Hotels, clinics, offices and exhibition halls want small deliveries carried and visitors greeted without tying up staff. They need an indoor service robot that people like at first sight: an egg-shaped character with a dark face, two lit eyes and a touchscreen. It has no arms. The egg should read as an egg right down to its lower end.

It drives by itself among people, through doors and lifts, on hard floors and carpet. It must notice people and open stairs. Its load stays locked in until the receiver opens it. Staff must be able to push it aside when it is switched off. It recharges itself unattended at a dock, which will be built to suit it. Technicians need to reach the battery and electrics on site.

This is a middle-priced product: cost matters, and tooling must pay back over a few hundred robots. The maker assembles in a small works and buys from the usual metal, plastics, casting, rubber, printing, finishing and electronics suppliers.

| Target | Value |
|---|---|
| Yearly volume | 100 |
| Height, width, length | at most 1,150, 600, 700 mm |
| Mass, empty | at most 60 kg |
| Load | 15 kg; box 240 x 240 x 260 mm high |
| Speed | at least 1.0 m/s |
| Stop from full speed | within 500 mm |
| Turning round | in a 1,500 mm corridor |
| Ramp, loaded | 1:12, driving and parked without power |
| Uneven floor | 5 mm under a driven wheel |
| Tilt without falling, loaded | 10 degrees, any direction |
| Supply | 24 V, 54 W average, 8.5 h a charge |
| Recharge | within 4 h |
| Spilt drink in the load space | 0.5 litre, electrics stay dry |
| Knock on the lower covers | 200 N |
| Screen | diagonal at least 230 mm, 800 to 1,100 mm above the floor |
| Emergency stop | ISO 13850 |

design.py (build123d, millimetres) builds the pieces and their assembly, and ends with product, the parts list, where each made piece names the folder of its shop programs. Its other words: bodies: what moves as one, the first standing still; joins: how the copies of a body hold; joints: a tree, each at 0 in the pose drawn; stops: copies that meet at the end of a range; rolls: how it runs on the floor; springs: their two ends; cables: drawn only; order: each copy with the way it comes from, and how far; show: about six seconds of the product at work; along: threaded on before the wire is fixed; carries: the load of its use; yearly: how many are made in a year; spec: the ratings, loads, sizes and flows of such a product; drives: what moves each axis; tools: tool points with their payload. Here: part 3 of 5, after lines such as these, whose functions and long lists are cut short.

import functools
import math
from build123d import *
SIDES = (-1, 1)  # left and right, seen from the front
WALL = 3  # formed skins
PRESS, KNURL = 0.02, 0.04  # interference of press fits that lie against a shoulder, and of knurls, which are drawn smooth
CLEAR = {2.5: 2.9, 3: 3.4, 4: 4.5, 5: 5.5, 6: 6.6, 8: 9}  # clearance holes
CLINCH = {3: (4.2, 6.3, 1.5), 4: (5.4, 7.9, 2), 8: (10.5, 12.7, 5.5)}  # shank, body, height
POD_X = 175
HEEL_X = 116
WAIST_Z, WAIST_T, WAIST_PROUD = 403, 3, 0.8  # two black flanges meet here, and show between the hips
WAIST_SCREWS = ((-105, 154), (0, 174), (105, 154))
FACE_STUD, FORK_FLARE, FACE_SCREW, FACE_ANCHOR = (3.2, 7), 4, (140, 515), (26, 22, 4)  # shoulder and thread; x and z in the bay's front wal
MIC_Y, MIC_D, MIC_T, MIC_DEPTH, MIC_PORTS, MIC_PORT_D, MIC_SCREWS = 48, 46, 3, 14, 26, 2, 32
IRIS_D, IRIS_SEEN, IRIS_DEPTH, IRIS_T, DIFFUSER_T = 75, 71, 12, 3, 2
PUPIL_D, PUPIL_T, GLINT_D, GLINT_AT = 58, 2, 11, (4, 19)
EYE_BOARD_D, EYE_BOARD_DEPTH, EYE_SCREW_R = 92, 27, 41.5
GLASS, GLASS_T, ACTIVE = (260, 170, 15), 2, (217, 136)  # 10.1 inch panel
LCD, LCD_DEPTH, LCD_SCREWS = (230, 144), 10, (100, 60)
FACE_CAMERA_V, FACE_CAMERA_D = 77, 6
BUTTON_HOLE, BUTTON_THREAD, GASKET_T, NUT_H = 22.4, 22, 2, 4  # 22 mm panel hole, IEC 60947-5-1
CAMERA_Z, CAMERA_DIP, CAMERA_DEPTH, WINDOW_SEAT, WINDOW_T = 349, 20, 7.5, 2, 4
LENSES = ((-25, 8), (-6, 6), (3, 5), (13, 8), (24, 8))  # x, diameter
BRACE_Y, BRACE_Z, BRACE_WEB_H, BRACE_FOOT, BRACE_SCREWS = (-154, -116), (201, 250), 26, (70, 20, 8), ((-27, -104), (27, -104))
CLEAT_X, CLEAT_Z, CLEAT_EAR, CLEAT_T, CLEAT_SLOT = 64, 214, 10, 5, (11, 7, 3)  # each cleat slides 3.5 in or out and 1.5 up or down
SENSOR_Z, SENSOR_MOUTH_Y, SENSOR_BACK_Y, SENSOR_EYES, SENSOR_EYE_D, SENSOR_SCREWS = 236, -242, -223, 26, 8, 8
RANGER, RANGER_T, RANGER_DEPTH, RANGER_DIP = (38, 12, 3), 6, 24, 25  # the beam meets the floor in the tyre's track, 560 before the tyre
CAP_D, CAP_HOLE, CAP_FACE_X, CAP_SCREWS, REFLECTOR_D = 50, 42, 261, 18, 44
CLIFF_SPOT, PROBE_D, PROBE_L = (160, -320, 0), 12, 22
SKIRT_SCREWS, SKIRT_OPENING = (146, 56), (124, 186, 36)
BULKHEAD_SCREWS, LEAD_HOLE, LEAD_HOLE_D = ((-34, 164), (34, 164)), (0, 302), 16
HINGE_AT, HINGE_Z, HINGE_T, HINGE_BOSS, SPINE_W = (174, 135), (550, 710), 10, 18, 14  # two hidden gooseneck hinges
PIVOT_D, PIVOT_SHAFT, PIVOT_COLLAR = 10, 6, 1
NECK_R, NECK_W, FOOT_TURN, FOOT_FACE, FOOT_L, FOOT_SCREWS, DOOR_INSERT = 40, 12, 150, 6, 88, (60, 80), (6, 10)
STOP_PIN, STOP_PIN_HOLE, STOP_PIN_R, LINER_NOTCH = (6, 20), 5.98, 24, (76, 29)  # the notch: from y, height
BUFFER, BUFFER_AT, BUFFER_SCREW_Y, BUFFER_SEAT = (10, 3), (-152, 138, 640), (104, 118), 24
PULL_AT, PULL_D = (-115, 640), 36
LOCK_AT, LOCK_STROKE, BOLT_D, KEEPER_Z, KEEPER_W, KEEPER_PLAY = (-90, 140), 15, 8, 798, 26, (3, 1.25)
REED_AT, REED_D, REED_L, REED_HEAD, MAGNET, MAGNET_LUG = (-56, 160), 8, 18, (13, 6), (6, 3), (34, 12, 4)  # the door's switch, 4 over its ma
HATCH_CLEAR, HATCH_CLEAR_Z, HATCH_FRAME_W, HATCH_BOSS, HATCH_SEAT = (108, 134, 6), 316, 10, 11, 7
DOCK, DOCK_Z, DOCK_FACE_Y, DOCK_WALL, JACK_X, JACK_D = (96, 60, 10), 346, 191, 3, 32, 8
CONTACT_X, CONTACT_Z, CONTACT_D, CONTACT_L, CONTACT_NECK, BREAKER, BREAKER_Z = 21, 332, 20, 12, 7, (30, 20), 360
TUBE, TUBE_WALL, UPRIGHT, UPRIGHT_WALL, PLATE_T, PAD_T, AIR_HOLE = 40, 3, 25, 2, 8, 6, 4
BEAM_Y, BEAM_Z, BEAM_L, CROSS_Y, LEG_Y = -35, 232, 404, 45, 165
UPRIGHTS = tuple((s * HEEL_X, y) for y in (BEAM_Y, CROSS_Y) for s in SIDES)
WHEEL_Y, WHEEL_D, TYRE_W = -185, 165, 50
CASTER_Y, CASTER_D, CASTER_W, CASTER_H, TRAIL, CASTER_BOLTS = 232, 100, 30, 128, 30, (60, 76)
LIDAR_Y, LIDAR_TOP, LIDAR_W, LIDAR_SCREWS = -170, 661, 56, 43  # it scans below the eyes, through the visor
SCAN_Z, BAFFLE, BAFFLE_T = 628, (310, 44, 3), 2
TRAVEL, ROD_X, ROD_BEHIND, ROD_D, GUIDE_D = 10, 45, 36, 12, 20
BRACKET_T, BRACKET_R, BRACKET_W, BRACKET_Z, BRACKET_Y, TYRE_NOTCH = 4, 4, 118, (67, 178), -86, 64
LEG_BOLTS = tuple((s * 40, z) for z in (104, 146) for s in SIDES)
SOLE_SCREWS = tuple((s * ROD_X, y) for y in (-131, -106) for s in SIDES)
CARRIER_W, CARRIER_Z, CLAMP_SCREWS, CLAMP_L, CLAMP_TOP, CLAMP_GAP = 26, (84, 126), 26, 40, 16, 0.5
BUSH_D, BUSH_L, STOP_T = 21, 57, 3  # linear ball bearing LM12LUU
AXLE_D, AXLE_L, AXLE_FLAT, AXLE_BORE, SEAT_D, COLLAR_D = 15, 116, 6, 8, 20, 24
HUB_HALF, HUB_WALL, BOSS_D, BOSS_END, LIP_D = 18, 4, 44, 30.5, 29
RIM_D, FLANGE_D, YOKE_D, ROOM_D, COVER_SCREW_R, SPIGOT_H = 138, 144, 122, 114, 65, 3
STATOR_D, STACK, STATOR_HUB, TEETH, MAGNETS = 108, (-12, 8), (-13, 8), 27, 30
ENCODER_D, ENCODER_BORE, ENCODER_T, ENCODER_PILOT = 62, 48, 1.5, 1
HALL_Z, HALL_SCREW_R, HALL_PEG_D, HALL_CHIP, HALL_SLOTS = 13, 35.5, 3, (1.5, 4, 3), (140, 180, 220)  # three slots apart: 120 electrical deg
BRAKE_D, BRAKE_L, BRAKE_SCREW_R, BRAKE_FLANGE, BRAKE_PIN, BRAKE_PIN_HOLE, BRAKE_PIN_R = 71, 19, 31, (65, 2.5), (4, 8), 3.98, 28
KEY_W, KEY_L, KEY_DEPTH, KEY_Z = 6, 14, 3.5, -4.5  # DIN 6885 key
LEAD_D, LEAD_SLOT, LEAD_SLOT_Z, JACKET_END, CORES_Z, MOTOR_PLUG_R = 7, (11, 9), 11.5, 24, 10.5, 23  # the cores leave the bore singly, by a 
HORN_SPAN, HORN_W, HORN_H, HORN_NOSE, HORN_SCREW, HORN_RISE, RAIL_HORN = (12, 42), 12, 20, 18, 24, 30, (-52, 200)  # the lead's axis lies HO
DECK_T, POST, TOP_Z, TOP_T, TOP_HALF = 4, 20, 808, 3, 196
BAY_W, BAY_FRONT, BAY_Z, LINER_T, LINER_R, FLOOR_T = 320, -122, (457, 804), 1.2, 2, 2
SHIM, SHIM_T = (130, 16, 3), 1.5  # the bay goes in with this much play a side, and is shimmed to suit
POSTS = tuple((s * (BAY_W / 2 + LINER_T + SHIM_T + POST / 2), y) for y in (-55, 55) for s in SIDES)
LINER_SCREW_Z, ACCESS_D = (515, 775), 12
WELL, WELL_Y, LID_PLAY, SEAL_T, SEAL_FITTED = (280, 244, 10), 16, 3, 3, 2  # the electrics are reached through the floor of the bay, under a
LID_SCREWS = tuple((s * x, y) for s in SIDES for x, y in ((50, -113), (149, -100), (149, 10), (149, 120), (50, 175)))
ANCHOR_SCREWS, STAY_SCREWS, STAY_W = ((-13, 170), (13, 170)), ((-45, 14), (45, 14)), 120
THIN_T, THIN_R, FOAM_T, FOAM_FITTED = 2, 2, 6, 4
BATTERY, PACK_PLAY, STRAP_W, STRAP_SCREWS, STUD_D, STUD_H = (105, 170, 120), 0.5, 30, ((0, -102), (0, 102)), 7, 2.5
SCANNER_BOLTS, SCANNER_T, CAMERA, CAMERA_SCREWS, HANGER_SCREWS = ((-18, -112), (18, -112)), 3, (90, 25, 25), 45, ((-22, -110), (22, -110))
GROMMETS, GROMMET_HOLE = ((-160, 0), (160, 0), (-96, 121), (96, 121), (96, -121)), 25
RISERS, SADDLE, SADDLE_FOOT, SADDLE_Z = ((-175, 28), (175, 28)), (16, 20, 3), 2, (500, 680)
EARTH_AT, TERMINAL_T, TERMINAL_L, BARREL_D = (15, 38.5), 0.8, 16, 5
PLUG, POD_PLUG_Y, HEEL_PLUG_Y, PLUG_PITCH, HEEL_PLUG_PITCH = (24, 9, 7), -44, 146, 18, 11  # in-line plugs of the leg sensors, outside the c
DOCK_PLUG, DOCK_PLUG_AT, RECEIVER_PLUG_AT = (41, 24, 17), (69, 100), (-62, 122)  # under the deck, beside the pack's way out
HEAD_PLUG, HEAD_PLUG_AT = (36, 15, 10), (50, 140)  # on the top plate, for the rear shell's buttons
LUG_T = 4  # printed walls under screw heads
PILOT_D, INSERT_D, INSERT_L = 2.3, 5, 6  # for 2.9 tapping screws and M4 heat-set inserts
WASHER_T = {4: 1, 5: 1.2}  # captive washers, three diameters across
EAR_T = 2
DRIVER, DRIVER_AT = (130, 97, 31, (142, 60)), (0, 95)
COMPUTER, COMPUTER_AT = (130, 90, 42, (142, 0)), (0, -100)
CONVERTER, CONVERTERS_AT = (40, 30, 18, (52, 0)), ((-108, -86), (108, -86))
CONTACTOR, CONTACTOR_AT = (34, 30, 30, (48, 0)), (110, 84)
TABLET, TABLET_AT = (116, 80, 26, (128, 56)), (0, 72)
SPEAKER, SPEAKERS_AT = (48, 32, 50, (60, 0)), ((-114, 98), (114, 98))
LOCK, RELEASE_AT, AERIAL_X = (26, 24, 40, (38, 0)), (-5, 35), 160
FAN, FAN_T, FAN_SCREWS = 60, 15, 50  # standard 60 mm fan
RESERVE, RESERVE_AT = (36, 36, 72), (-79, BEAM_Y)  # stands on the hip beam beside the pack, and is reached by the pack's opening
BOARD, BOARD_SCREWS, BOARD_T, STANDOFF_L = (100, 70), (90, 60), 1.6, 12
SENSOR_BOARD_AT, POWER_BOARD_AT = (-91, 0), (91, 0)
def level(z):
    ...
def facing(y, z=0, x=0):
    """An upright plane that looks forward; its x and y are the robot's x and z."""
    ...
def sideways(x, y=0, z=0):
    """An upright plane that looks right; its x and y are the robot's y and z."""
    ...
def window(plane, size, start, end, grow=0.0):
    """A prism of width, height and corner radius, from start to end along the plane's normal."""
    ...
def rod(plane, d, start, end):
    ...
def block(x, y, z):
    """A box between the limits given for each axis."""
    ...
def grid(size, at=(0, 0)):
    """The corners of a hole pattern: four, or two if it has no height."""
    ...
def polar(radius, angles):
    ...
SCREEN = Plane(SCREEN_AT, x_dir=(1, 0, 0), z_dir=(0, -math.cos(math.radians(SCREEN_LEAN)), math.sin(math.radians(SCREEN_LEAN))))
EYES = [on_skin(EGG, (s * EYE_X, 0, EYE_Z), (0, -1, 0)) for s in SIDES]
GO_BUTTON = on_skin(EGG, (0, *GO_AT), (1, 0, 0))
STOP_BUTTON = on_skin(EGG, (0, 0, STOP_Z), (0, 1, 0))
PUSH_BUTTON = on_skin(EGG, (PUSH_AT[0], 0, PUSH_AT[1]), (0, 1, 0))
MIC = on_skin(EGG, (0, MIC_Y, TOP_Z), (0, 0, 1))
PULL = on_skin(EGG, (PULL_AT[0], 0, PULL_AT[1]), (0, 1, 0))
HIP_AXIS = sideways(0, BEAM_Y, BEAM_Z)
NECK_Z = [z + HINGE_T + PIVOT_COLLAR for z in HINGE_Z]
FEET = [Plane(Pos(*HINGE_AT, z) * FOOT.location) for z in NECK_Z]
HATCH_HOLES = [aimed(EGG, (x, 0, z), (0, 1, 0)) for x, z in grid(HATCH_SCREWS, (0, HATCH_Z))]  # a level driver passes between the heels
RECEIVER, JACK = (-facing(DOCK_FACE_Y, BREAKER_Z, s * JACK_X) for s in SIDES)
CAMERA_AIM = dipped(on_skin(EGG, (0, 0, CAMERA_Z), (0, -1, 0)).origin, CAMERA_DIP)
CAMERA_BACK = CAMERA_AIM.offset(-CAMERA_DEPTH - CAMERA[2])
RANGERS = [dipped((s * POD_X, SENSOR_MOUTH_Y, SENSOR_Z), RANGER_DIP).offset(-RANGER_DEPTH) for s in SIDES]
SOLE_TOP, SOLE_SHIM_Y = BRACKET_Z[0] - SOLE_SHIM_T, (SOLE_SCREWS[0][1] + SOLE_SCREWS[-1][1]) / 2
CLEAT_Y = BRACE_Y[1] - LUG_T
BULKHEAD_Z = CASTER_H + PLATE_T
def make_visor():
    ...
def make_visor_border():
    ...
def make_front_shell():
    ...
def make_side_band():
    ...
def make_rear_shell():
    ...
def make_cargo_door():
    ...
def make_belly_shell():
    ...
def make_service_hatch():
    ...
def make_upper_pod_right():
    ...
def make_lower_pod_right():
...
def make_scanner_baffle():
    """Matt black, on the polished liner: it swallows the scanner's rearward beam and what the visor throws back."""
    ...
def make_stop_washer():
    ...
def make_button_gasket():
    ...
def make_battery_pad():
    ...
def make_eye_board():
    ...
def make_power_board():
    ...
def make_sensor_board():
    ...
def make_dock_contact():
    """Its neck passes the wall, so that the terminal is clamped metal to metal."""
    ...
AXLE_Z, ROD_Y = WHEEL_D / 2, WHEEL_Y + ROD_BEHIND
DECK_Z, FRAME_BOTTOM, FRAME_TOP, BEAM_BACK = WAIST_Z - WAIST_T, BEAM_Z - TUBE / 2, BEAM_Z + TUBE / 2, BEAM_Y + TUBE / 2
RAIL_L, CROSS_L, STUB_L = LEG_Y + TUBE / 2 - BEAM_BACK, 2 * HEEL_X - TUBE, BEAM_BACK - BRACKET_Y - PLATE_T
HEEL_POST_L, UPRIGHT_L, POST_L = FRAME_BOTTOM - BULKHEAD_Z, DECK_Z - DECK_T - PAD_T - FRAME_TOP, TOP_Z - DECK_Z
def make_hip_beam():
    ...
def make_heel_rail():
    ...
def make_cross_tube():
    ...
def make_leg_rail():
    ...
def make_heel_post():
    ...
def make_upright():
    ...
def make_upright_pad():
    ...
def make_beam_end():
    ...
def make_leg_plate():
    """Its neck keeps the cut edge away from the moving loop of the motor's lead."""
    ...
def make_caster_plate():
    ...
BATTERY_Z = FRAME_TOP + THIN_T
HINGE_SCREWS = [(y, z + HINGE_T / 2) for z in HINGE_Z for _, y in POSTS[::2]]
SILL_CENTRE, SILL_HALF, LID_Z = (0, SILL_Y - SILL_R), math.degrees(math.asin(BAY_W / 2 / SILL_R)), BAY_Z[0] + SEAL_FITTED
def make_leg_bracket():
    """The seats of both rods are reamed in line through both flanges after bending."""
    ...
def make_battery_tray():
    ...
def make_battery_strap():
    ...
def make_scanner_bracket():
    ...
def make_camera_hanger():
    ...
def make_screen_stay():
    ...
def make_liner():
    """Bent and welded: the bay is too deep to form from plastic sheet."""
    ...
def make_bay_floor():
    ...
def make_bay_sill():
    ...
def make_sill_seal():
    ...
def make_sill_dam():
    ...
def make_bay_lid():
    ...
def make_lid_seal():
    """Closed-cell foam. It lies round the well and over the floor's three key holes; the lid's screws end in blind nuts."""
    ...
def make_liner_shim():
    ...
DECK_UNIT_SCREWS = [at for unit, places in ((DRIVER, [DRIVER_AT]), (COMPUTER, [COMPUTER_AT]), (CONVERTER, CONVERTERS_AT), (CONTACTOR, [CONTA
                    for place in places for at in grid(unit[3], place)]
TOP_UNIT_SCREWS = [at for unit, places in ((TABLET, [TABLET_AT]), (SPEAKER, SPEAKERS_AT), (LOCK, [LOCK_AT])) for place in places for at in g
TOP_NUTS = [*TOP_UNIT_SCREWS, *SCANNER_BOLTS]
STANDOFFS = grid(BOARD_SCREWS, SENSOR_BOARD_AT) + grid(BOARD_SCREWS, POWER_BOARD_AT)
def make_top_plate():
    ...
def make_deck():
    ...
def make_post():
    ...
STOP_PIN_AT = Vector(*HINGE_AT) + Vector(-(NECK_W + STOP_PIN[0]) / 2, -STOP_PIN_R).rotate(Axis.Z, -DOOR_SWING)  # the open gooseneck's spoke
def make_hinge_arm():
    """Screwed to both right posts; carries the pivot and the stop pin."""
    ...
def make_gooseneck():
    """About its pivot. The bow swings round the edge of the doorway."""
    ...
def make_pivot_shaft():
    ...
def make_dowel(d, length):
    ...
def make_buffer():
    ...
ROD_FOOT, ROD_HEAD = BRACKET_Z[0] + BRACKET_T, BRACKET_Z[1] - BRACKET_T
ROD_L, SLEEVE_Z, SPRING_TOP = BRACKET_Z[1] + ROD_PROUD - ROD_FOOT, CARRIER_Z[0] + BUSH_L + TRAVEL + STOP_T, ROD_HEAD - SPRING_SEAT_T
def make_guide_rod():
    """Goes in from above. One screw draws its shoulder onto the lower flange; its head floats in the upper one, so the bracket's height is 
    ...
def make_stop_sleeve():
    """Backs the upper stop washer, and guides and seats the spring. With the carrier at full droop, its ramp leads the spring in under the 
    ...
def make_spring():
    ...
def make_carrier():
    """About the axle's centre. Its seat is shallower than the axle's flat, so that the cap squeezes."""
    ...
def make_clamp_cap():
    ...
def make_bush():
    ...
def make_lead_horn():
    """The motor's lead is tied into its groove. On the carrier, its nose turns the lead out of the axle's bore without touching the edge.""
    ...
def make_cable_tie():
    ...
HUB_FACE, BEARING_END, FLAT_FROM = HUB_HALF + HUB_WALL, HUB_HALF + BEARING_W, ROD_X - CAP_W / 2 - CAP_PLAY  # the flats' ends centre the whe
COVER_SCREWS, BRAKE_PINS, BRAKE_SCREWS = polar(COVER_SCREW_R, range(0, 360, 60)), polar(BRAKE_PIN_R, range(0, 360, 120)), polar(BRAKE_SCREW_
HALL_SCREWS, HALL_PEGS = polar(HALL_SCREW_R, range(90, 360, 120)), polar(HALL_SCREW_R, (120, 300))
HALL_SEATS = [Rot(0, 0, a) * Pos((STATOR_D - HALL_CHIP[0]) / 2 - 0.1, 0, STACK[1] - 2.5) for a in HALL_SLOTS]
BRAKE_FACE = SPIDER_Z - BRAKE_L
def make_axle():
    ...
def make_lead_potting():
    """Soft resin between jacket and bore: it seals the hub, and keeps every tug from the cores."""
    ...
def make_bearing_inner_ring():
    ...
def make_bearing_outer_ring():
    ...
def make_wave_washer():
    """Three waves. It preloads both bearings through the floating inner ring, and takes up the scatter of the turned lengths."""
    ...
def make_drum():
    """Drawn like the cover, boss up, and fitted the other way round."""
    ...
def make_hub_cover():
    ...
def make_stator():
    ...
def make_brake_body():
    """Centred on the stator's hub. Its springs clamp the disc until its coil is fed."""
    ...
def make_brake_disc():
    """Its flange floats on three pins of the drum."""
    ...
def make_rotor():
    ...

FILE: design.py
def make_hall_board():
    """Pegged and screwed to the stator. Its three Hall sensors hang in the tooth tips, 0.7 from the magnets."""
    with BuildPart() as board:
        with BuildSketch(level(HALL_Z)):
            Circle(STATOR_D / 2)
            for d, places in ((44, [(0, 0)]), (CLEAR[3], HALL_SCREWS), (HALL_PEG_D, HALL_PEGS)):
                with Locations(*places):
                    Circle(d / 2, mode=Mode.SUBTRACT)
        extrude(amount=BOARD_T)
        with Locations(*HALL_SEATS):
            Box(*HALL_CHIP)
            Box(0.4, 3, 8, align=(Align.CENTER, Align.CENTER, Align.MIN))
        with Locations((-(ENCODER_D + ENCODER_BORE) / 4, 0, HALL_Z + BOARD_T + 0.5)):  # encoder head
            Box(5, 5, 1)
        add(block((-MOTOR_PLUG_R - 6, -MOTOR_PLUG_R), (-8, -0.1), (STACK[1] + 0.5, HALL_Z)))
    return board.part


def make_encoder_ring():
    return turned(((ENCODER_BORE, 0), (ENCODER_D, 0), (ENCODER_D, ENCODER_T - 0.4), (ENCODER_D - 0.8, ENCODER_T), (ENCODER_BORE, ENCODER_T)))


def make_key():
    with BuildPart() as key:
        with BuildSketch(Plane.YZ):
            SlotOverall(KEY_L, KEY_W, rotation=90)
        extrude(amount=KEY_W)
    return key.part


def make_tyre():
    r, half, bead = WHEEL_D / 2, TYRE_W / 2, RIM_D / 2 - 0.2  # its free bore is 132: drawn stretched on the rim
    with BuildPart() as tyre:
        with BuildSketch(Plane.XZ) as section:
            with BuildLine():
                Polyline((r - 5, half), (FLANGE_D / 2 + 0.5, half), (FLANGE_D / 2 + 0.5, HUB_HALF), (bead, HUB_HALF), (bead, -HUB_HALF),
                         (FLANGE_D / 2 + 0.5, -HUB_HALF), (FLANGE_D / 2 + 0.5, -half), (r - 5, -half))
                ThreePointArc((r - 5, -half), (r, 0), (r - 5, half))
            make_face()
            fillet(section.vertices().group_by(Axis.X)[-1], 4)
            with Locations(*((r - z * z / 130, s * z) for z in (3, 9, 15) for s in SIDES)):
                Rectangle(4, 1.6, mode=Mode.SUBTRACT)
        revolve(axis=Axis.Z)
    return tyre.part


# ---------------------------------------------------------------- bought units

CASTER_TOP_T = 4


def make_caster_top():
    under = CASTER_H - CASTER_TOP_T
    with BuildPart() as top:
        with Locations((0, 0, under)):
            add(slab((CASTER_BOLTS[0] + 22, CASTER_BOLTS[1] + 22, 9), CASTER_TOP_T, (CLEAR[8], grid(CASTER_BOLTS))))
        add(turned(((0, under), (58, under), (54, under - 6), (20, under - 6), (20, under - 13.1), (32, under - 13.1), (32, under - 17), (0, under - 17))))
    return top.part

def make_caster_fork():
    crown, inside = CASTER_H - CASTER_TOP_T - 6.05, CASTER_W / 2 + 3
    with BuildPart() as fork:
        with BuildSketch(sideways(inside), sideways(-inside - 3)):
            Polygon((-22, crown - 1), (-20, crown - 20), (TRAIL - 10, CASTER_D / 2 - 7), (TRAIL + 12, CASTER_D / 2 + 2), (22, crown - 1), align=None)
            with Locations((TRAIL, CASTER_D / 2)):
                Circle(12.5)
        extrude(amount=3)
        add([rod(level(crown), 62, -7, 0), rod(sideways(0, TRAIL, CASTER_D / 2), 12, -inside, inside)])
        add(rod(level(crown), 20.1, -7, 0), mode=Mode.SUBTRACT)
        with BuildSketch(sideways(inside + 3, TRAIL, CASTER_D / 2), sideways(-inside - 8, TRAIL, CASTER_D / 2)):
            RegularPolygon(7.5, 6)
        extrude(amount=5)
    return fork.part


def make_caster_wheel():
    half = ((12.1, CASTER_W / 2 + 2.9), (30, CASTER_W / 2 + 2.9), (36, 6), (70, 6), (76, CASTER_W / 2), (CASTER_D, CASTER_W / 2))
    with BuildPart() as wheel:
        add(turned((*half, *((d, -z) for d, z in reversed(half)))))
        fillet(wheel.edges().filter_by(GeomType.CIRCLE).sort_by(SortBy.RADIUS)[-2:], 9)
    return wheel.part


def unit(size, fins=0, sockets=()):
    """A case on a base with screw ears, with cooling grooves on top and sockets at (x, y, z) on its sides."""
    width, depth, height, screws = size
    with BuildPart() as case:
        add([slab((screws[0] + 10, depth, 3), EAR_T, (CLEAR[4], grid(screws))), slab((width, depth, 2), height)])
        if fins:
            with Locations((0, 0, height)), GridLocations((width - 12) / fins, 0, fins, 1):
                Box(4, depth, 10, mode=Mode.SUBTRACT)
        for at in sockets:
            with Locations(at):
                Box(SOCKET, SOCKET, SOCKET)
    return case.part


SOCKET = 9
DRIVER_PORTS = {"left motor": (-65, 21, 20), "minus": (-65, 8, 20), "right motor": (65, 21, 20), "plus": (65, -2, 16), "can": (-48, -48.5, 20),
                "stop": (38, -48.5, 24), "return": (52, -48.5, 20), "release": (-65, -14, 20)}
COMPUTER_PORTS = {"supply": (65, 11, 28), "camera": (65, -11, 30), "scanner": (65, -15, 16), "link": (-45, 45, 30), "network": (-65, 11, 31)}
CONVERTER_PORTS = {"in": (-10, 15, 11), "out": (10, 15, 11)}
CONTACTOR_PORTS = {"in": (8, 15, 23), "out": (-17, 9, 16), "coil": (-8, -15, 23), "tap": (8, -15, 23)}
TABLET_PORTS = {"supply": (58, -12, 14), "network": (-58, -12, 14), "screen": (-8, -40, 15), "camera": (8, -40, 15), "left aerial": (-30, -40, 15),
                "right aerial": (30, -40, 15), "left speaker": (-58, 14, 14), "right speaker": (58, 14, 14), "microphone": (0, 40, 15)}
SPEAKER_PORTS = {"left": (-24, -11, 14), "right": (24, -11, 14)}
LOCK_PORTS = {"lead": (0, 12, 24)}
BATTERY_PORTS = {"plus": (35, 85, 95), "minus": (-35, 85, 95), "auxiliary": (-35, 85, 110)}
RESERVE_PORTS = {"plus": (-9, 18, 60), "minus": (9, 18, 60)}


def make_motor_driver():
    return unit(DRIVER, 13, DRIVER_PORTS.values())


def make_control_computer():
    return unit(COMPUTER, 14, COMPUTER_PORTS.values())


def make_screen_computer():
    return unit(TABLET, 11, TABLET_PORTS.values())


def make_converter():
    return unit(CONVERTER, 0, CONVERTER_PORTS.values())


def make_contactor():
    return unit(CONTACTOR, 0, CONTACTOR_PORTS.values())


def make_speaker():
    with BuildPart() as speaker:
        add(unit(SPEAKER, 0, SPEAKER_PORTS.values()))
        add(facing(SPEAKER[1] / 2, SPEAKER[2] / 2 + 1) * turned(((0, 0), (40, 0), (14, 7), (0, 4))), mode=Mode.SUBTRACT)
    return speaker.part


def make_lock_body():
    with BuildPart() as lock:
        add(unit(LOCK, 0, LOCK_PORTS.values()))
        add(rod(facing(LOCK[1] / 2, RELEASE_AT[1], RELEASE_AT[0]), 7, -2, 0))  # with the battery flat, a pin through the left vent presses this release
        add([rod(Plane.XY, BOLT_D + 0.1, 0, 16), rod(Plane.XY, BOLT_D + 4.1, 16, 20 + LOCK_STROKE)], mode=Mode.SUBTRACT)
    return lock.part


def make_lock_bolt():
    tip = KEEPER_Z - TOP_Z - TOP_T - LOCK_STROKE + 3
    return turned(((0, tip), (BOLT_D - 4, tip), (BOLT_D, tip + 2), (BOLT_D, 16), (BOLT_D + 4, 16), (BOLT_D + 4, 20), (0, 20)))


def make_battery():
    with BuildPart() as pack:
        Box(*BATTERY, align=(Align.CENTER, Align.CENTER, Align.MIN))
        fillet(pack.edges(), 4)
        with Locations(*BATTERY_PORTS.values()):
            Box(16, SOCKET, SOCKET)
    return pack.part


def make_reserve_battery():
    """Frees the brakes when the pack is flat or has failed."""
    with BuildPart() as reserve:
        Box(*RESERVE, align=(Align.CENTER, Align.CENTER, Align.MIN))
        fillet(reserve.edges(), 2)
        with Locations(*RESERVE_PORTS.values()):
            Box(SOCKET, SOCKET, SOCKET)
    return reserve.part


def make_scanner():
    with BuildPart() as scanner:
        add(window(Plane.XY, (LIDAR_W, LIDAR_W, 9), -24, 0))
        add(turned(((0, -24), (50, -24), (46, -40), (42, -42), (0, -42))))
        add([rod(Plane((x, y, 0)), 2.5, -6, 0) for x, y in grid((LIDAR_SCREWS, LIDAR_SCREWS))], mode=Mode.SUBTRACT)
    return scanner.part


def make_depth_camera():
    with BuildPart() as camera:
        with BuildSketch():
            SlotOverall(*CAMERA[:2])
        extrude(amount=CAMERA[2])
        add([rod(Plane((x, 0, CAMERA[2])), d, -0.5, 0) for x, d in LENSES], mode=Mode.SUBTRACT)
        add([rod(Plane((x, y, 0)), 3, 0, 6) for x, y in grid((CAMERA_SCREWS, 0))], mode=Mode.SUBTRACT)
    return camera.part


def make_range_sensor():
    with BuildPart() as sensor:
        add(slab(RANGER, -RANGER_T, (3.2, grid((SENSOR_SCREWS, 0)))))
        add([rod(Plane((x, y, 0)), 7.4, 0, 19) for x, y in grid((SENSOR_EYES, 0))])
    return sensor.part


def make_probe(d):
    return turned(((0, -PROBE_L), (d - 4, -PROBE_L), (d, 3 - PROBE_L), (d, 1), (d - 1, 1.5), (d - 3, 1.5), (d - 3, 1), (0, 1)))


def make_touchscreen():
    with BuildPart() as screen:
        add([window(Plane.XY, GLASS, -GLASS_T, 0), window(Plane.XY, (*LCD, 2), -LCD_DEPTH, -GLASS_T)])
        add([window(Plane.XY, (*ACTIVE, 1), -0.2, 0), rod(Plane((0, FACE_CAMERA_V, 0)), FACE_CAMERA_D + 0.2, -GLASS_T, 0)], mode=Mode.SUBTRACT)
        add([rod(Plane((x, y, -LCD_DEPTH)), 3, 0, 5.5) for x, y in grid(LCD_SCREWS)], mode=Mode.SUBTRACT)
    return screen.part


def make_face_camera():
    return turned(((0, -12), (FACE_CAMERA_D, -12), (FACE_CAMERA_D, 0), (FACE_CAMERA_D - 2, 0), (0, -0.6)))


COLLAR_Z, NUT_Z = 1.45, -WALL - GASKET_T - 0.4  # from the skin: both gaskets are squeezed


def make_button_body():
    with BuildPart() as body:
        add(turned(((0, -34), (19, -34), (19, -18), (BUTTON_THREAD, -17), (BUTTON_THREAD, COLLAR_Z), (40, COLLAR_Z), (40, 6), (0, 6))))
        fillet(body.edges().sort_by(Axis.Z)[-1], 3)
    return body.part


def make_go_lamp():
    return turned(((0, 6), (29, 6), (29, 9), (35, 11), (35, 13), (0, 13)))


def make_go_cap():
    with BuildPart() as cap:
        add(rod(Plane.XY, 36, 13, 20))
        fillet(cap.edges().sort_by(Axis.Z)[-1], 4)
    return cap.part


def make_stop_knob():
    with BuildPart() as knob:
        add(turned(((0, 6), (22, 6), (22, 15), (40, 18), (40, 28), (0, 28))))
        fillet(knob.edges().sort_by(Axis.Z)[-1], 7)
    return knob.part


def make_release_cap():
    return turned(((0, 6), (24, 6), (24, 9), (22, 10), (0, 10)))


def make_door_switch():
    head, height = REED_HEAD
    return turned(((0, -height), (head - 1, -height), (head, 0.5 - height), (head, 0), (REED_D, 0), (REED_D, REED_L - 0.5), (REED_D - 1, REED_L), (0, REED_L)))


def make_panel_nut(d, across):
    with BuildPart() as nut:
        with BuildSketch():
            RegularPolygon(across / 2, 6, major_radius=False)
            Circle(d / 2, mode=Mode.SUBTRACT)
        extrude(amount=NUT_H)
    return nut.part


def make_breaker():
    with BuildPart() as breaker:
        Box(*BREAKER, 26, align=(Align.CENTER, Align.CENTER, Align.MIN))
        add(window(Plane.XY, (BREAKER[0] + 4, BREAKER[1] + 4, 2), -2, 0))
        with BuildSketch(Plane.XZ):  # rocker, and the barbs behind the panel
            Polygon((-12, -2), (-12, -3), (0, -3.5), (12, -7), (12, -2), align=None)
            Polygon((-BREAKER[0] / 2 - 0.5, DOCK_WALL), (BREAKER[0] / 2 + 0.5, DOCK_WALL), (BREAKER[0] / 2, 9), (-BREAKER[0] / 2, 9), align=None)
        extrude(amount=7, both=True)
    return breaker.part


def make_jack():
    return turned(((0, -13), (6.5, -13), (6.5, -8), (JACK_D, -8), (JACK_D, 0), (10, 0), (10, 2), (5.7, 2), (5.7, -7), (2, -7), (2, 1), (0, 1)))


def make_plug(length, width, height):
    with BuildPart() as plug:
        add(slab((length, width, 1), height))
        with Locations((0, 0, height)):  # latch
            Box(length / 2, width / 2, 3)
    return plug.part


def make_door_pull():
    return turned(((0, -16), (PULL_D - 0.2, -16), (PULL_D - 0.2, 0.1), (PULL_D + 6, 0.1), (PULL_D + 4, 1.6), (PULL_D - 12, 1.6), (PULL_D - 12, -1),
                   (PULL_D - 4, -1), (PULL_D - 4, -14), (0, -14)))


def make_reflector():
    return turned(((0, 0), (REFLECTOR_D, 0), (REFLECTOR_D, 2), (REFLECTOR_D - 4, 3), (0, 3)))


def make_fan():
    with BuildPart() as fan:
        add(slab((FAN, FAN, 4), FAN_T, (FAN - 3, [(0, 0)]), (4.3, grid((FAN_SCREWS, FAN_SCREWS)))))
        with BuildSketch():
            with PolarLocations(FAN / 4, 4, 45):
                Rectangle(FAN / 2, 3)
        extrude(amount=2)
        add(rod(Plane.XY, 26, 0, FAN_T - 1))
        with Locations((0, 0, FAN_T / 2 + 1)), PolarLocations(19, 7):
            Box(16, 13, 1, rotation=(40, 0, 0))
    return fan.part


def make_microphone():
    with BuildPart() as array:
        add(disc(MIC_D, -MIC_T))
        with GridLocations(MIC_SCREWS, 0, 2, 1):
            Hole(1.6)
        with Locations((0, 0, -MIC_T)):
            Box(SOCKET, SOCKET, 5)
    return array.part


def make_aerial():
    return turned(((0, 0), (26, 0), (26, 8), (10, 14), (7, 100), (0, 102)))


def make_grommet(sheet):
    return turned(((GROMMET_HOLE - 3, 1.5), (GROMMET_HOLE + 1.5, 1.5), (GROMMET_HOLE + 4, 0), (GROMMET_HOLE, 0), (GROMMET_HOLE, -sheet),
                   (GROMMET_HOLE + 1.4, -sheet), (GROMMET_HOLE - 1, -sheet - 2), (GROMMET_HOLE - 3, -sheet - 2)))


def make_saddle():
    with BuildPart() as saddle:
        add(slab((POST - 2, POST - 2, 2), SADDLE_FOOT))
        with BuildSketch(facing(0, SADDLE_FOOT + SADDLE[1] / 2)):
            RectangleRounded(SADDLE[0] + 2, SADDLE[1] + 2, SADDLE[2] + 1)
            RectangleRounded(*SADDLE, mode=Mode.SUBTRACT)
        extrude(amount=2.5, both=True)
    return saddle.part


def make_ring_terminal():
    with BuildPart() as terminal:
        with BuildSketch():
            Circle(5)
            Rectangle(TERMINAL_L - 4, 4, align=(Align.MIN, Align.CENTER))
            Circle(4.3 / 2, mode=Mode.SUBTRACT)
        extrude(amount=TERMINAL_T)
        add(rod(sideways(0, 0, BARREL_D / 2 + 0.2), BARREL_D, TERMINAL_L - 9, TERMINAL_L))
    return terminal.part


def make_stud(shoulder, thread):
    with BuildPart() as stud:
        add(turned(((0, -thread), (3.2, -thread), (4, 0.4 - thread), (4, 0), (STUD_D, 0), (STUD_D, shoulder), (13, shoulder), (13, shoulder + 3), (0, shoulder + 3))))
        with BuildSketch(level(shoulder + 3)):
            RegularPolygon(1.5, 6, major_radius=False)
        extrude(amount=-2.5, mode=Mode.SUBTRACT)
    return stud.part


def make_thumb_screw():
    return turned(((0, -8), (3.2, -8), (4, -7.6), (4, 0), (8, 0), (8, 6), (16, 6), (16, 9.5), (0, 9.5)))


def make_screw(standard, d, length):
    """ISO 4762 cap screws, ISO 7380 button heads and pan-head tapping screws; the shank points down."""
    head, height = {"ISO4762": {2.5: (4.5, 2.5), 4: (7, 4), 6: (10, 6), 8: (13, 8)},
                    "ISO7380": {3: (5.7, 1.65), 4: (7.6, 2.2), 5: (9.5, 2.75), 6: (10.5, 3.3)}, "TAPPING": {2.9: (5.5, 2.4)}}[standard][d]
    crown = ((head, 0.9 * height), (0.9 * head, height)) if standard == "ISO4762" else ((head, 0.2 * height), (0.85 * head, 0.6 * height), (0.5 * head, height))
    with BuildPart() as screw:
        add(turned(((0, -length), (0.8 * d, -length), (d, 0.1 * d - length), (d, 0), (head, 0), *crown, (0, height))))
        with BuildSketch(level(height)):
            RegularPolygon(0.22 * head, 6)
        extrude(amount=-0.55 * height, mode=Mode.SUBTRACT)
    return screw.part


def make_washer_screw(d, length):
    """A button head with a wide captive washer, whose underside is the origin."""
    with BuildPart() as screw:
        add([disc(3 * d, WASHER_T[d]), Pos(0, 0, WASHER_T[d]) * make_screw("ISO7380", d, length)])
    return screw.part


def make_clinch_nut(d):
    shank, body, height = CLINCH[d]
    return turned(((d, -0.9), (shank, -0.9), (shank, 0), (body, 0), (body, height), (d, height)))


def make_blind_nut():
    shank, body, height = CLINCH[4]
    return turned(((4, -0.9), (shank, -0.9), (shank, 0), (body, 0), (body, height), (shank, height), (shank, 7), (0, 7), (0, 5.5), (4, 5.5)))


# ---------------------------------------------------------------- assembly

def aim(at, way):
    """Turns a piece's z the given way."""
    return Plane(at, z_dir=way).location


def sided(plane, s):
    """A place on the right side, or its twin on the left."""
    return aim(*((s * v.X, v.Y, v.Z) for v in (plane.origin, plane.z_dir)))


def both(x, places):
    """A pattern of places, set out once on the left and once on the right."""
    return [(s * x + u, v) for s in SIDES for u, v in places]


UP, DOWN, FRONT, REAR = (0, 0, 1), (0, 0, -1), (0, -1, 0), (0, 1, 0)
FLIP = Rot(180, 0, 0)
HUBS = [Plane((s * POD_X, WHEEL_Y, AXLE_Z), x_dir=DOWN, z_dir=(-s, 0, 0)).location for s in SIDES]
RODS = both(POD_X, grid((2 * ROD_X, 0), (0, ROD_Y)))
BUTTONS = (GO_BUTTON.location, STOP_BUTTON.location, PUSH_BUTTON.location)
HORNS = [plane.location for s in SIDES for plane in (
    Plane((s * (POD_X - ROD_X - CARRIER_W / 2), WHEEL_Y, AXLE_Z), x_dir=(0, *polar(1, [HORN_RISE])[0]), z_dir=(-s, 0, 0)),
    Plane((s * (POD_X - TUBE / 2), RAIL_HORN[0] + HORN_SCREW, RAIL_HORN[1]), x_dir=FRONT, z_dir=(-s, 0, 0)))]
CLEAT_SCREWS = [facing(CLEAT_Y, z, x) for x, z in both(POD_X, grid((2 * CLEAT_X, 0), (0, CLEAT_Z)))]
FACE_SCREWS = [-facing(BAY_FRONT, FACE_SCREW[1], s * FACE_SCREW[0]) for s in SIDES]
SKIRT_PLACES, BULKHEAD_PLACES = both(HEEL_X, grid(SKIRT_SCREWS, (0, CASTER_Y))), both(HEEL_X, BULKHEAD_SCREWS)
SADDLES = [facing(y - POST / 2, z, x) for x, y in POSTS[2:] for z in SADDLE_Z]
TERMINALS = [*(facing(DOCK_FACE_Y - DOCK_WALL, CONTACT_Z, s * CONTACT_X).location * Rot(0, 0, turn) for s, turn in zip(SIDES, (-20, 160))),
             Pos(*EARTH_AT, DECK_Z) * Rot(0, 0, 180)]
LEG_PLUGS = [Plane(at, x_dir=REAR, z_dir=way) for s in SIDES for at, way in (
    *(((s * (POD_X + TUBE / 2), POD_PLUG_Y, FRAME_BOTTOM - TUBE / 2 - k * PLUG_PITCH / 2), (s, 0, 0)) for k in SIDES),
    *(((s * (HEEL_X + k * HEEL_PLUG_PITCH), HEEL_PLUG_Y, FRAME_TOP), UP) for k in (-1, 0, 1)))]
SHIMS = [sideways(s * (BAY_W / 2 + LINER_T + SHIM_T / 2) - SHIM_T / 2, 0, z)
         for s, levels in ((-1, LINER_SCREW_Z), (1, LINER_SCREW_Z), (1, [z for _, z in HINGE_SCREWS[::2]])) for z in levels]
DECK_UNDER, TOP_FACE = DECK_Z - DECK_T, TOP_Z + TOP_T
DOCK_PLUG_SEAT, RECEIVER_PLUG_SEAT = (Plane((*at, DECK_UNDER), x_dir=REAR, z_dir=DOWN) for at in (DOCK_PLUG_AT, RECEIVER_PLUG_AT))
HEAD_PLUG_SEAT = Plane((*HEAD_PLUG_AT, TOP_FACE), x_dir=(-1, 0, 0), z_dir=UP)
BOARD_Z, EYE_BACK, IRIS_BACK = DECK_UNDER + STANDOFF_L, -EYE_BOARD_DEPTH - BOARD_T, -IRIS_DEPTH - IRIS_T

if __name__ == "__main__":
    cap_screw, button_screw, tapping_screw = (functools.cache(functools.partial(make_screw, standard)) for standard in ("ISO4762", "ISO7380", "TAPPING"))
    clinch_nut, stator, carrier, waist_strip, heel_skirt = make_clinch_nut(4), make_stator(), make_carrier(), make_waist_strip(), make_heel_skirt()
    insert = disc(INSERT_D, -INSERT_L, 4)
    assembly = Compound(children=[
        Pos(-BEAM_L / 2, BEAM_Y, BEAM_Z) * Rot(0, 90, 0) * make_hip_beam(),  # Hip beam-1
        *[Pos(s * HEEL_X, BEAM_BACK, BEAM_Z) * Rot(-90, 0, 0) * make_heel_rail() for s in SIDES],  # Heel rail
        Pos(-CROSS_L / 2, CROSS_Y, BEAM_Z) * Rot(0, 90, 0) * make_cross_tube(),  # Cross tube-1
        *[Pos(s * POD_X, BEAM_BACK, FRAME_BOTTOM - TUBE / 2) * Rot(90, 0, 0) * make_leg_rail() for s in SIDES],  # Leg rail
        *[Pos(s * HEEL_X, LEG_Y, BULKHEAD_Z) * make_heel_post() for s in SIDES],  # Heel post
        *[Pos(x, y, FRAME_TOP) * make_upright() for x, y in UPRIGHTS],  # Upright
        *[Pos(x, y, FRAME_TOP + UPRIGHT_L) * make_upright_pad() for x, y in UPRIGHTS],  # Upright pad
        *[HIP_AXIS.offset(x).location * make_beam_end() for x in (-BEAM_L / 2 - PAD_T, BEAM_L / 2)],  # Beam end
        *[facing(BRACKET_Y + PLATE_T, 0, s * POD_X).location * make_leg_plate() for s in SIDES],  # Leg plate
        *[Pos(s * HEEL_X, 0, CASTER_H) * make_caster_plate() for s in SIDES],  # Caster plate
        Pos() * make_battery_tray(),  # Battery tray-1
        *[Pos(x, y, FRAME_TOP) * FLIP * clinch_nut for x, y in STRAP_SCREWS],  # Tray nut

        *[Pos(s * POD_X, 0) * make_leg_bracket() for s in SIDES],  # Leg bracket
        *[aim((x, BRACKET_Y - BRACKET_T, z), FRONT) * make_clinch_nut(8) for x, z in both(POD_X, LEG_BOLTS)],  # Leg nut
        *[aim((x, BRACKET_Y + PLATE_T, z), REAR) * cap_screw(8, 20) for x, z in both(POD_X, LEG_BOLTS)],  # Leg bolt
        *[Pos(x, y, ROD_FOOT) * clinch_nut for x, y in both(POD_X, SOLE_SCREWS)],  # Sole nut
        *[Pos(x, y, ROD_FOOT) * make_guide_rod() for x, y in RODS],  # Guide rod
        *[Pos(x, y, BRACKET_Z[0]) * FLIP * make_washer_screw(5, 12) for x, y in RODS],  # Lower rod screw
        *[Pos(x, y, z) * make_stop_washer() for x, y in RODS for z in (ROD_FOOT, SLEEVE_Z - STOP_T)],  # Stop washer
        *[Pos(x, y, SLEEVE_Z) * make_stop_sleeve() for x, y in RODS],  # Stop sleeve
        *[Pos(x, y, CARRIER_Z[1]) * make_spring() for x, y in RODS],  # Spring
        *[Pos(x, WHEEL_Y, AXLE_Z) * carrier for x, _ in RODS],  # Carrier
        *[Pos(x, y, CARRIER_Z[0]) * make_bush() for x, y in RODS],  # Bush
        *[Pos(x, WHEEL_Y, AXLE_Z - AXLE_FLAT - PLATE_T) * make_clamp_cap() for x, _ in RODS],  # Clamp cap
        *[Pos(x, WHEEL_Y + s * CLAMP_SCREWS / 2, AXLE_Z + CLAMP_TOP) * cap_screw(6, 30) for x, _ in RODS for s in SIDES],  # Clamp screw
        *[horn * make_lead_horn() for horn in HORNS],  # Lead horn
        *[horn * Pos(HORN_SCREW, 0, LUG_T) * button_screw(4, 12) for horn in HORNS],  # Horn screw
        *[horn * make_cable_tie() for horn in HORNS],  # Cable tie

        *[hub * make_axle() for hub in HUBS],  # Axle
        *[hub * Pos(0, 0, JACKET_END) * make_lead_potting() for hub in HUBS],  # Lead potting
        *[hub * Pos(0, 0, -HUB_HALF) * make_wave_washer() for hub in HUBS],  # Wave washer
        *[hub * Pos(SEAT_D / 2 - KEY_DEPTH, 0, KEY_Z) * make_key() for hub in HUBS],  # Key
        *[hub * stator for hub in HUBS],  # Stator
        *[hub * make_hall_board() for hub in HUBS],  # Hall board
        *[hub * Pos(x, y, HALL_Z + BOARD_T) * button_screw(3, 6) for hub in HUBS for x, y in HALL_SCREWS],  # Hall screw
        *[hub * make_brake_body() for hub in HUBS],  # Brake body
        *[hub * make_brake_disc() for hub in HUBS],  # Brake disc
        *[hub * Pos(x, y, STACK[1]) * button_screw(3, 8) for hub in HUBS for x, y in BRAKE_SCREWS],  # Brake screw
        *[hub * Pos(x, y, BRAKE_FACE - 0.5 - BRAKE_PIN[1]) * make_dowel(*BRAKE_PIN) for hub in HUBS for x, y in BRAKE_PINS],  # Brake pin
        *[hub * Pos(0, 0, z) * make_bearing_inner_ring() for hub in HUBS for z in (-BEARING_END, HUB_HALF)],  # Bearing inner ring
        *[hub * Pos(0, 0, z) * make_bearing_outer_ring() for hub in HUBS for z in (-BEARING_END, HUB_HALF)],  # Bearing outer ring
        *[hub * FLIP * make_drum() for hub in HUBS],  # Drum
        *[hub * make_rotor() for hub in HUBS],  # Rotor
        *[hub * make_hub_cover() for hub in HUBS],  # Hub cover
        *[hub * Pos(0, 0, HUB_HALF - ENCODER_T) * make_encoder_ring() for hub in HUBS],  # Encoder ring
        *[hub * Pos(x, y, HUB_FACE) * cap_screw(4, 12) for hub in HUBS for x, y in COVER_SCREWS],  # Cover screw
        *[hub * make_tyre() for hub in HUBS],  # Tyre

        *[Pos(s * HEEL_X, CASTER_Y) * make_caster_top() for s in SIDES],  # Caster top
        *[Pos(s * HEEL_X, CASTER_Y) * make_caster_fork() for s in SIDES],  # Caster fork
        *[sideways(s * HEEL_X, CASTER_Y + TRAIL, CASTER_D / 2).location * make_caster_wheel() for s in SIDES],  # Caster wheel
        *[Pos(x, y, CASTER_H - CASTER_TOP_T) * FLIP * cap_screw(8, 12) for x, y in both(HEEL_X, grid(CASTER_BOLTS, (0, CASTER_Y)))],  # Caster bolt

        Pos() * make_scanner_bracket(),  # Scanner bracket-1
        Pos(0, LIDAR_Y, LIDAR_TOP) * make_scanner(),  # Laser scanner-1
        *[Pos(x, y, LIDAR_TOP + SCANNER_T) * cap_screw(2.5, 6) for x, y in grid((LIDAR_SCREWS, LIDAR_SCREWS), (0, LIDAR_Y))],  # Scanner screw
        *[Pos(x, y, TOP_FACE + SCANNER_T) * button_screw(4, 10) for x, y in SCANNER_BOLTS],  # Scanner bolt
        facing(BAY_FRONT - LINER_T, SCAN_Z).location * make_scanner_baffle(),  # Scanner baffle-1
        Pos(0, 0, BATTERY_Z) * make_battery(),  # Battery-1
        Pos(*RESERVE_AT, FRAME_TOP) * make_reserve_battery(),  # Reserve battery-1
        Pos(0, 0, BATTERY_Z + BATTERY[2] + FOAM_FITTED - FOAM_T) * make_battery_pad(),  # Battery pad-1
        Pos() * make_battery_strap(),  # Battery strap-1
        Pos(*STRAP_SCREWS[0], BATTERY_Z) * make_stud(STUD_H, 5),  # Strap stud-1
        Pos(*STRAP_SCREWS[1], BATTERY_Z + THIN_T) * make_thumb_screw(),  # Strap screw-1

        Pos(0, 0, DECK_UNDER) * make_deck(),  # Deck-1
        *[Pos(x, y, DECK_Z) * button_screw(6, 12) for x, y in UPRIGHTS],  # Deck screw
        *[Pos(x, y, DECK_Z) * make_grommet(DECK_T) for x, y in GROMMETS],  # Grommet
        *[Pos(x, y, TOP_FACE) * make_grommet(TOP_T) for x, y in RISERS],  # Top grommet
        *[seat.location * make_saddle() for seat in SADDLES],  # Wire saddle
        *[seat.location * make_plug(*PLUG) for seat in (*LEG_PLUGS, RECEIVER_PLUG_SEAT)],  # Sensor plug
        DOCK_PLUG_SEAT.location * make_plug(*DOCK_PLUG),  # Dock plug-1
        HEAD_PLUG_SEAT.location * make_plug(*HEAD_PLUG),  # Head plug-1
        *[place * make_ring_terminal() for place in TERMINALS],  # Ring terminal
        *[place * Pos(0, 0, TERMINAL_T) * button_screw(4, 6) for place in TERMINALS],  # Terminal screw
        *[Pos(x, y, DECK_UNDER) * disc(CLINCH[3][0], STANDOFF_L, 3) for x, y in STANDOFFS],  # Standoff
        Pos(*SENSOR_BOARD_AT, BOARD_Z) * make_sensor_board(),  # Sensor board-1
        Pos(*POWER_BOARD_AT, BOARD_Z) * make_power_board(),  # Power board-1
        *[Pos(x, y, BOARD_Z + BOARD_T) * button_screw(3, 6) for x, y in STANDOFFS],  # Board screw
        Pos(*DRIVER_AT, DECK_Z) * make_motor_driver(),  # Motor driver-1
        Pos(*COMPUTER_AT, DECK_Z) * make_control_computer(),  # Control computer-1
        Pos(*CONVERTERS_AT[0], DECK_Z) * make_converter(),  # Converter 5 V-1
        Pos(*CONVERTERS_AT[1], DECK_Z) * make_converter(),  # Converter 12 V-1
        Pos(*CONTACTOR_AT, DECK_Z) * make_contactor(),  # Contactor-1
        *[Pos(x, y, DECK_Z + EAR_T) * button_screw(4, 6) for x, y in DECK_UNIT_SCREWS],  # Unit screw
        Pos(0, 0, DECK_Z) * make_fan(),  # Fan-1
        *[Pos(x, y, DECK_Z + FAN_T) * button_screw(4, 20) for x, y in grid((FAN_SCREWS, FAN_SCREWS))],  # Fan screw
        Pos() * make_camera_hanger(),  # Camera hanger-1
        *[Pos(x, y, DECK_UNDER - THIN_T) * FLIP * button_screw(3, 5) for x, y in HANGER_SCREWS],  # Hanger screw
        CAMERA_BACK.location * make_depth_camera(),  # Depth camera-1
        CAMERA_AIM.offset(-CAMERA_DEPTH).location * make_camera_mask(),  # Camera mask-1
        *[CAMERA_BACK.location * Pos(s * CAMERA_SCREWS / 2, 0, -THIN_T) * FLIP * button_screw(3, 6) for s in SIDES],  # Camera screw

        *[Pos(x, y, DECK_Z) * make_post() for x, y in POSTS],  # Post
        *[Pos(x, y, DECK_UNDER) * FLIP * button_screw(5, 16) for x, y in POSTS],  # Lower post screw
        *[Pos(x, y, TOP_FACE) * button_screw(5, 16) for x, y in POSTS],  # Upper post screw
        Pos(0, 0, TOP_Z) * make_top_plate(),  # Top plate-1
        *[Pos(x, y, TOP_Z) * FLIP * clinch_nut for x, y in TOP_NUTS],  # Top nut
        *[Pos(x, y, TOP_FACE + EAR_T) * button_screw(4, 8) for x, y in TOP_UNIT_SCREWS],  # Top screw
        Pos(*TABLET_AT, TOP_FACE) * make_screen_computer(),  # Screen computer-1
        *[Pos(x, y, TOP_FACE) * make_speaker() for x, y in SPEAKERS_AT],  # Speaker
        *[Pos(s * AERIAL_X, 0, TOP_FACE) * make_aerial() for s in SIDES],  # Aerial
        Pos(*LOCK_AT, TOP_FACE) * make_lock_body(),  # Lock body-1
        Pos(*LOCK_AT, TOP_FACE) * make_lock_bolt(),  # Lock bolt-1
        Pos(*REED_AT, TOP_Z) * make_door_switch(),  # Door switch-1

        Pos(*REED_AT, TOP_FACE) * make_panel_nut(REED_D, 13),  # Switch nut-1
        Pos() * make_liner(),  # Liner-1
        *[seat.location * make_liner_shim() for seat in SHIMS],  # Liner shim
        Pos(0, 0, BAY_Z[0] - FLOOR_T) * make_bay_floor(),  # Bay floor-1
        Pos(*SILL_CENTRE, BAY_Z[0]) * make_bay_sill(),  # Bay sill-1
        Pos(0, 0, BAY_Z[0]) * make_sill_seal(),  # Sill seal-1
        *[Pos(0, 0, BAY_Z[0] + layers * FOAM_T) * Rot(0, turn, 0) * make_sill_dam() for layers, turn in ((2, 180), (1, 0))],  # Sill dam
        Pos(0, 0, LID_Z) * make_bay_lid(),  # Bay lid-1
        Pos(0, 0, LID_Z - SEAL_T) * make_lid_seal(),  # Lid seal-1
        *[Pos(x, y, BAY_Z[0] - FLOOR_T) * FLIP * make_blind_nut() for x, y in LID_SCREWS],  # Floor nut
        *[Pos(x, y, LID_Z + FLOOR_T) * button_screw(4, 10) for x, y in LID_SCREWS],  # Lid screw
        *[aim((s * BAY_W / 2, y, z), (-s, 0, 0)) * button_screw(4, 10) for s in SIDES for _, y in POSTS[::2] for z in LINER_SCREW_Z],  # Liner screw

        Pos() * make_belly_shell(),  # Belly shell-1
        Pos() * make_service_hatch(),  # Service hatch-1
        Pos() * make_front_shell(),  # Front shell-1
        Pos() * make_visor_border(),  # Visor border-1
        Pos() * make_visor(),  # Visor-1
        Pos() * make_side_band(),  # Side band-1
        Pos() * make_rear_shell(),  # Rear shell-1
        *[Pos(0, 0, z) * Rot(0, 0, turn) * waist_strip for z, turn in ((DECK_Z, 180), (DECK_Z, 0), (WAIST_Z, 0))],  # Waist strip
        Pos(0, 0, WAIST_Z) * Rot(0, 0, 180) * make_face_strip(),  # Face strip-1
        *[Pos(x, y, WAIST_Z + WAIST_T) * button_screw(4, 10) for x, y in WAIST_SCREWS],  # Shell screw
        *[Pos(x, -y, WAIST_Z) * make_stud(*FACE_STUD) for x, y in WAIST_SCREWS],  # Face stud
        Pos() * make_face_anchor_left(),  # Face anchor left-1
        Pos() * make_face_anchor_right(),  # Face anchor right-1
        *[wall.offset(-LINER_T).location * insert for wall in FACE_SCREWS],  # Face insert
        *[wall.location * button_screw(4, 8) for wall in FACE_SCREWS],  # Face screw
        Pos() * make_chin_tab(),  # Chin tab-1
        Pos() * make_crown_tab(),  # Crown tab-1
        Pos() * make_cheek_tab_left(),  # Cheek tab left-1
        Pos() * make_cheek_tab_right(),  # Cheek tab right-1
        Pos() * make_temple_tab_left(),  # Temple tab left-1
        Pos() * make_temple_tab_right(),  # Temple tab right-1
        Pos() * make_flank_strip_left(),  # Flank strip left-1
        Pos() * make_flank_strip_right(),  # Flank strip right-1
        Pos() * make_shell_anchor(),  # Shell anchor-1
        *[Pos(x, y, TOP_FACE) * FLIP * disc(INSERT_D, -8, 4) for x, y in ANCHOR_SCREWS],  # Anchor insert
        *[Pos(x, y, TOP_Z) * FLIP * button_screw(4, 10) for x, y in ANCHOR_SCREWS],  # Anchor screw
        Pos() * make_camera_bezel(),  # Camera bezel-1
        CAMERA_AIM.offset(-WINDOW_SEAT - WINDOW_T).location * make_camera_window(),  # Camera window-1
        Pos() * make_dock_frame(),  # Dock frame-1
        *[hole.offset(-HATCH_SEAT).location * insert for hole in HATCH_HOLES],  # Dock insert
        Pos() * make_dock_block(),  # Dock block-1
        *[hole.location * button_screw(4, 14) for hole in HATCH_HOLES],  # Dock screw
        RECEIVER.location * make_probe(PROBE_D),  # Dock receiver-1
        JACK.location * make_jack(),  # Charger socket-1
        JACK.offset(-DOCK_WALL - NUT_H).location * make_panel_nut(JACK_D, 13),  # Socket nut-1
        *[aim((s * CONTACT_X, DOCK_FACE_Y, CONTACT_Z), REAR) * make_dock_contact() for s in SIDES],  # Dock contact
        facing(DOCK_FACE_Y, BREAKER_Z).location * make_breaker(),  # Breaker-1

        SCREEN.location * make_screen_surround(),  # Screen surround-1
        SCREEN.location * make_touchscreen(),  # Touchscreen-1
        SCREEN.location * Pos(0, FACE_CAMERA_V) * make_face_camera(),  # Face camera-1
        Pos() * make_screen_stay(),  # Screen stay-1
        *[Pos(x, y, TOP_FACE + THIN_T) * clinch_nut for x, y in STAY_SCREWS],  # Stay nut
        *[Pos(x, y, TOP_Z) * FLIP * button_screw(4, 8) for x, y in STAY_SCREWS],  # Stay screw
        *[SCREEN.location * Pos(u, v, -LCD_DEPTH - THIN_T) * FLIP * button_screw(3, 6) for u, v in grid(LCD_SCREWS)],  # Screen screw
        Pos() * make_eye_cup_left(),  # Eye cup left-1
        Pos() * make_eye_cup_right(),  # Eye cup right-1
        *[eye.offset(IRIS_BACK).location * make_iris() for eye in EYES],  # Iris
        *[eye.offset(-IRIS_DEPTH).location * make_pupil() for eye in EYES],  # Pupil
        *[eye.location * Pos(*GLINT_AT, IRIS_BACK) * make_light_pipe() for eye in EYES],  # Light pipe
        *[eye.offset(IRIS_BACK - DIFFUSER_T).location * make_diffuser() for eye in EYES],  # Diffuser
        *[eye.offset(EYE_BACK).location * make_eye_board() for eye in EYES],  # Eye board
        *[eye.offset(EYE_BACK).location * at * FLIP * tapping_screw(2.9, 9.5) for eye in EYES for at in PolarLocations(EYE_SCREW_R, 3, 90)],  # Eye screw
        BUTTONS[0] * make_button_body(),  # Go button-1
        BUTTONS[0] * make_go_lamp(),  # Go lamp-1
        BUTTONS[0] * make_go_cap(),  # Go cap-1
        BUTTONS[1] * make_button_body(),  # Stop button-1
        BUTTONS[1] * make_stop_knob(),  # Stop knob-1
        BUTTONS[2] * make_button_body(),  # Release button-1
        BUTTONS[2] * make_release_cap(),  # Release cap-1
        *[button * Pos(0, 0, z) * make_button_gasket() for button in BUTTONS for z in (COLLAR_Z - GASKET_T, NUT_Z)],  # Button gasket
        *[button * Pos(0, 0, NUT_Z - NUT_H) * make_panel_nut(BUTTON_THREAD, 28) for button in BUTTONS],  # Button nut
        Pos() * make_microphone_seat(),  # Microphone seat-1
        MIC.offset(-MIC_DEPTH).location * make_microphone(),  # Microphone-1
        *[MIC.location * Pos(s * MIC_SCREWS / 2, 0, -MIC_DEPTH - MIC_T) * FLIP * tapping_screw(2.9, 9.5) for s in SIDES],  # Microphone screw

        Pos() * make_cargo_door(),  # Cargo door-1
        PULL.location * make_door_pull(),  # Door pull-1
        Pos() * make_door_pan(),  # Door pan-1
        Pos() * make_keeper(),  # Keeper-1
        Pos(*REED_AT, KEEPER_Z - MAGNET[1]) * disc(*MAGNET),  # Door magnet-1
        Pos() * make_door_strike(),  # Door strike-1
        Pos() * make_lower_hinge_pad(),  # Lower hinge pad-1
        Pos() * make_upper_hinge_pad(),  # Upper hinge pad-1
        *[foot.location * Pos(u, 0) * FLIP * disc(DOOR_INSERT[0], -DOOR_INSERT[1], 5) for foot in FEET for u in FOOT_SCREWS],  # Door insert
        *[foot.location * Pos(u, 0, -NECK_W) * FLIP * button_screw(5, 20) for foot in FEET for u in FOOT_SCREWS],  # Door screw
        *[Pos(*HINGE_AT, z) * make_gooseneck() for z in NECK_Z],  # Gooseneck
        *[Pos(*HINGE_AT, z) * make_pivot_shaft() for z in HINGE_Z],  # Pivot shaft
        *[Pos(*HINGE_AT, z) * disc(PIVOT_D + KNURL, HINGE_T, PIVOT_SHAFT + 0.04) for z in HINGE_Z],  # Pivot housing
        *[Pos(0, 0, z) * make_hinge_arm() for z in HINGE_Z],  # Hinge arm
        *[Pos(STOP_PIN_AT.X, STOP_PIN_AT.Y, z) * make_dowel(*STOP_PIN) for z in HINGE_Z],  # Stop pin
        *[aim((BAY_W / 2, y, z), (-1, 0, 0)) * button_screw(4, 30) for y, z in HINGE_SCREWS],  # Hinge screw
        Pos() * make_door_stop(),  # Door stop-1
        aim(BUFFER_AT, FRONT) * make_buffer(),  # Buffer-1
        *[aim((-BAY_W / 2 - LINER_T, y, BUFFER_AT[2]), (-1, 0, 0)) * clinch_nut for y in BUFFER_SCREW_Y],  # Liner nut
        *[aim((LUG_T - BAY_W / 2, y, BUFFER_AT[2]), (1, 0, 0)) * button_screw(4, 8) for y in BUFFER_SCREW_Y],  # Stop screw

        Pos() * make_upper_pod_left(),  # Upper pod left-1
        Pos() * make_upper_pod_right(),  # Upper pod right-1
        Pos() * make_lower_pod_left(),  # Lower pod left-1
        Pos() * make_lower_pod_right(),  # Lower pod right-1
        Pos() * make_hip_trim_left(),  # Hip trim left-1
        Pos() * make_hip_trim_right(),  # Hip trim right-1
        Pos() * make_hip_cover_left(),  # Hip cover left-1
        Pos() * make_hip_cover_right(),  # Hip cover right-1
        Pos() * make_hip_cap_left(),  # Hip cap left-1
        Pos() * make_hip_cap_right(),  # Hip cap right-1
        *[Pos(s * POD_X, 0) * make_pod_brace() for s in SIDES],  # Pod brace
        *[Pos((s + 1) * POD_X, 0) * make_pod_cleat_left() for s in SIDES],  # Pod cleat left
        *[Pos((s - 1) * POD_X, 0) * make_pod_cleat_right() for s in SIDES],  # Pod cleat right
        *[web.location * insert for web in CLEAT_SCREWS],  # Cleat insert
        *[web.offset(CLEAT_T).location * make_washer_screw(4, 12) for web in CLEAT_SCREWS],  # Cleat screw
        *[Pos(x, y, BRACKET_Z[1]) * FLIP * insert for x, y in both(POD_X, BRACE_SCREWS)],  # Brace insert
        *[Pos(x, y, ROD_HEAD) * FLIP * button_screw(4, 10) for x, y in both(POD_X, BRACE_SCREWS)],  # Brace screw
        *[aim((s * (BEAM_L / 2 + PAD_T + LUG_T), y, BEAM_Z), (s, 0, 0)) * button_screw(4, 10) for s in SIDES for y, _ in grid((CAP_SCREWS, 0), (BEAM_Y, 0))],  # Hip screw
        *[sided(HIP_AXIS.offset(CAP_FACE_X - 1), s) * make_reflector() for s in SIDES],  # Reflector
        Pos() * make_seam_strip_left(),  # Seam strip left-1
        Pos() * make_seam_strip_right(),  # Seam strip right-1
        Pos() * make_sensor_housing_left(),  # Sensor housing left-1
        Pos() * make_sensor_housing_right(),  # Sensor housing right-1
        *[face.location * make_range_sensor() for face in RANGERS],  # Range sensor
        *[face.location * Pos(s * SENSOR_SCREWS / 2, 0, -RANGER_T) * FLIP * tapping_screw(2.9, 13) for face in RANGERS for s in SIDES],  # Sensor screw
        Pos() * make_sole_block_left(),  # Sole block left-1
        Pos() * make_sole_block_right(),  # Sole block right-1
        *[Pos(x, SOLE_SHIM_Y, SOLE_TOP) * make_sole_shim() for x, _ in RODS],  # Sole shim
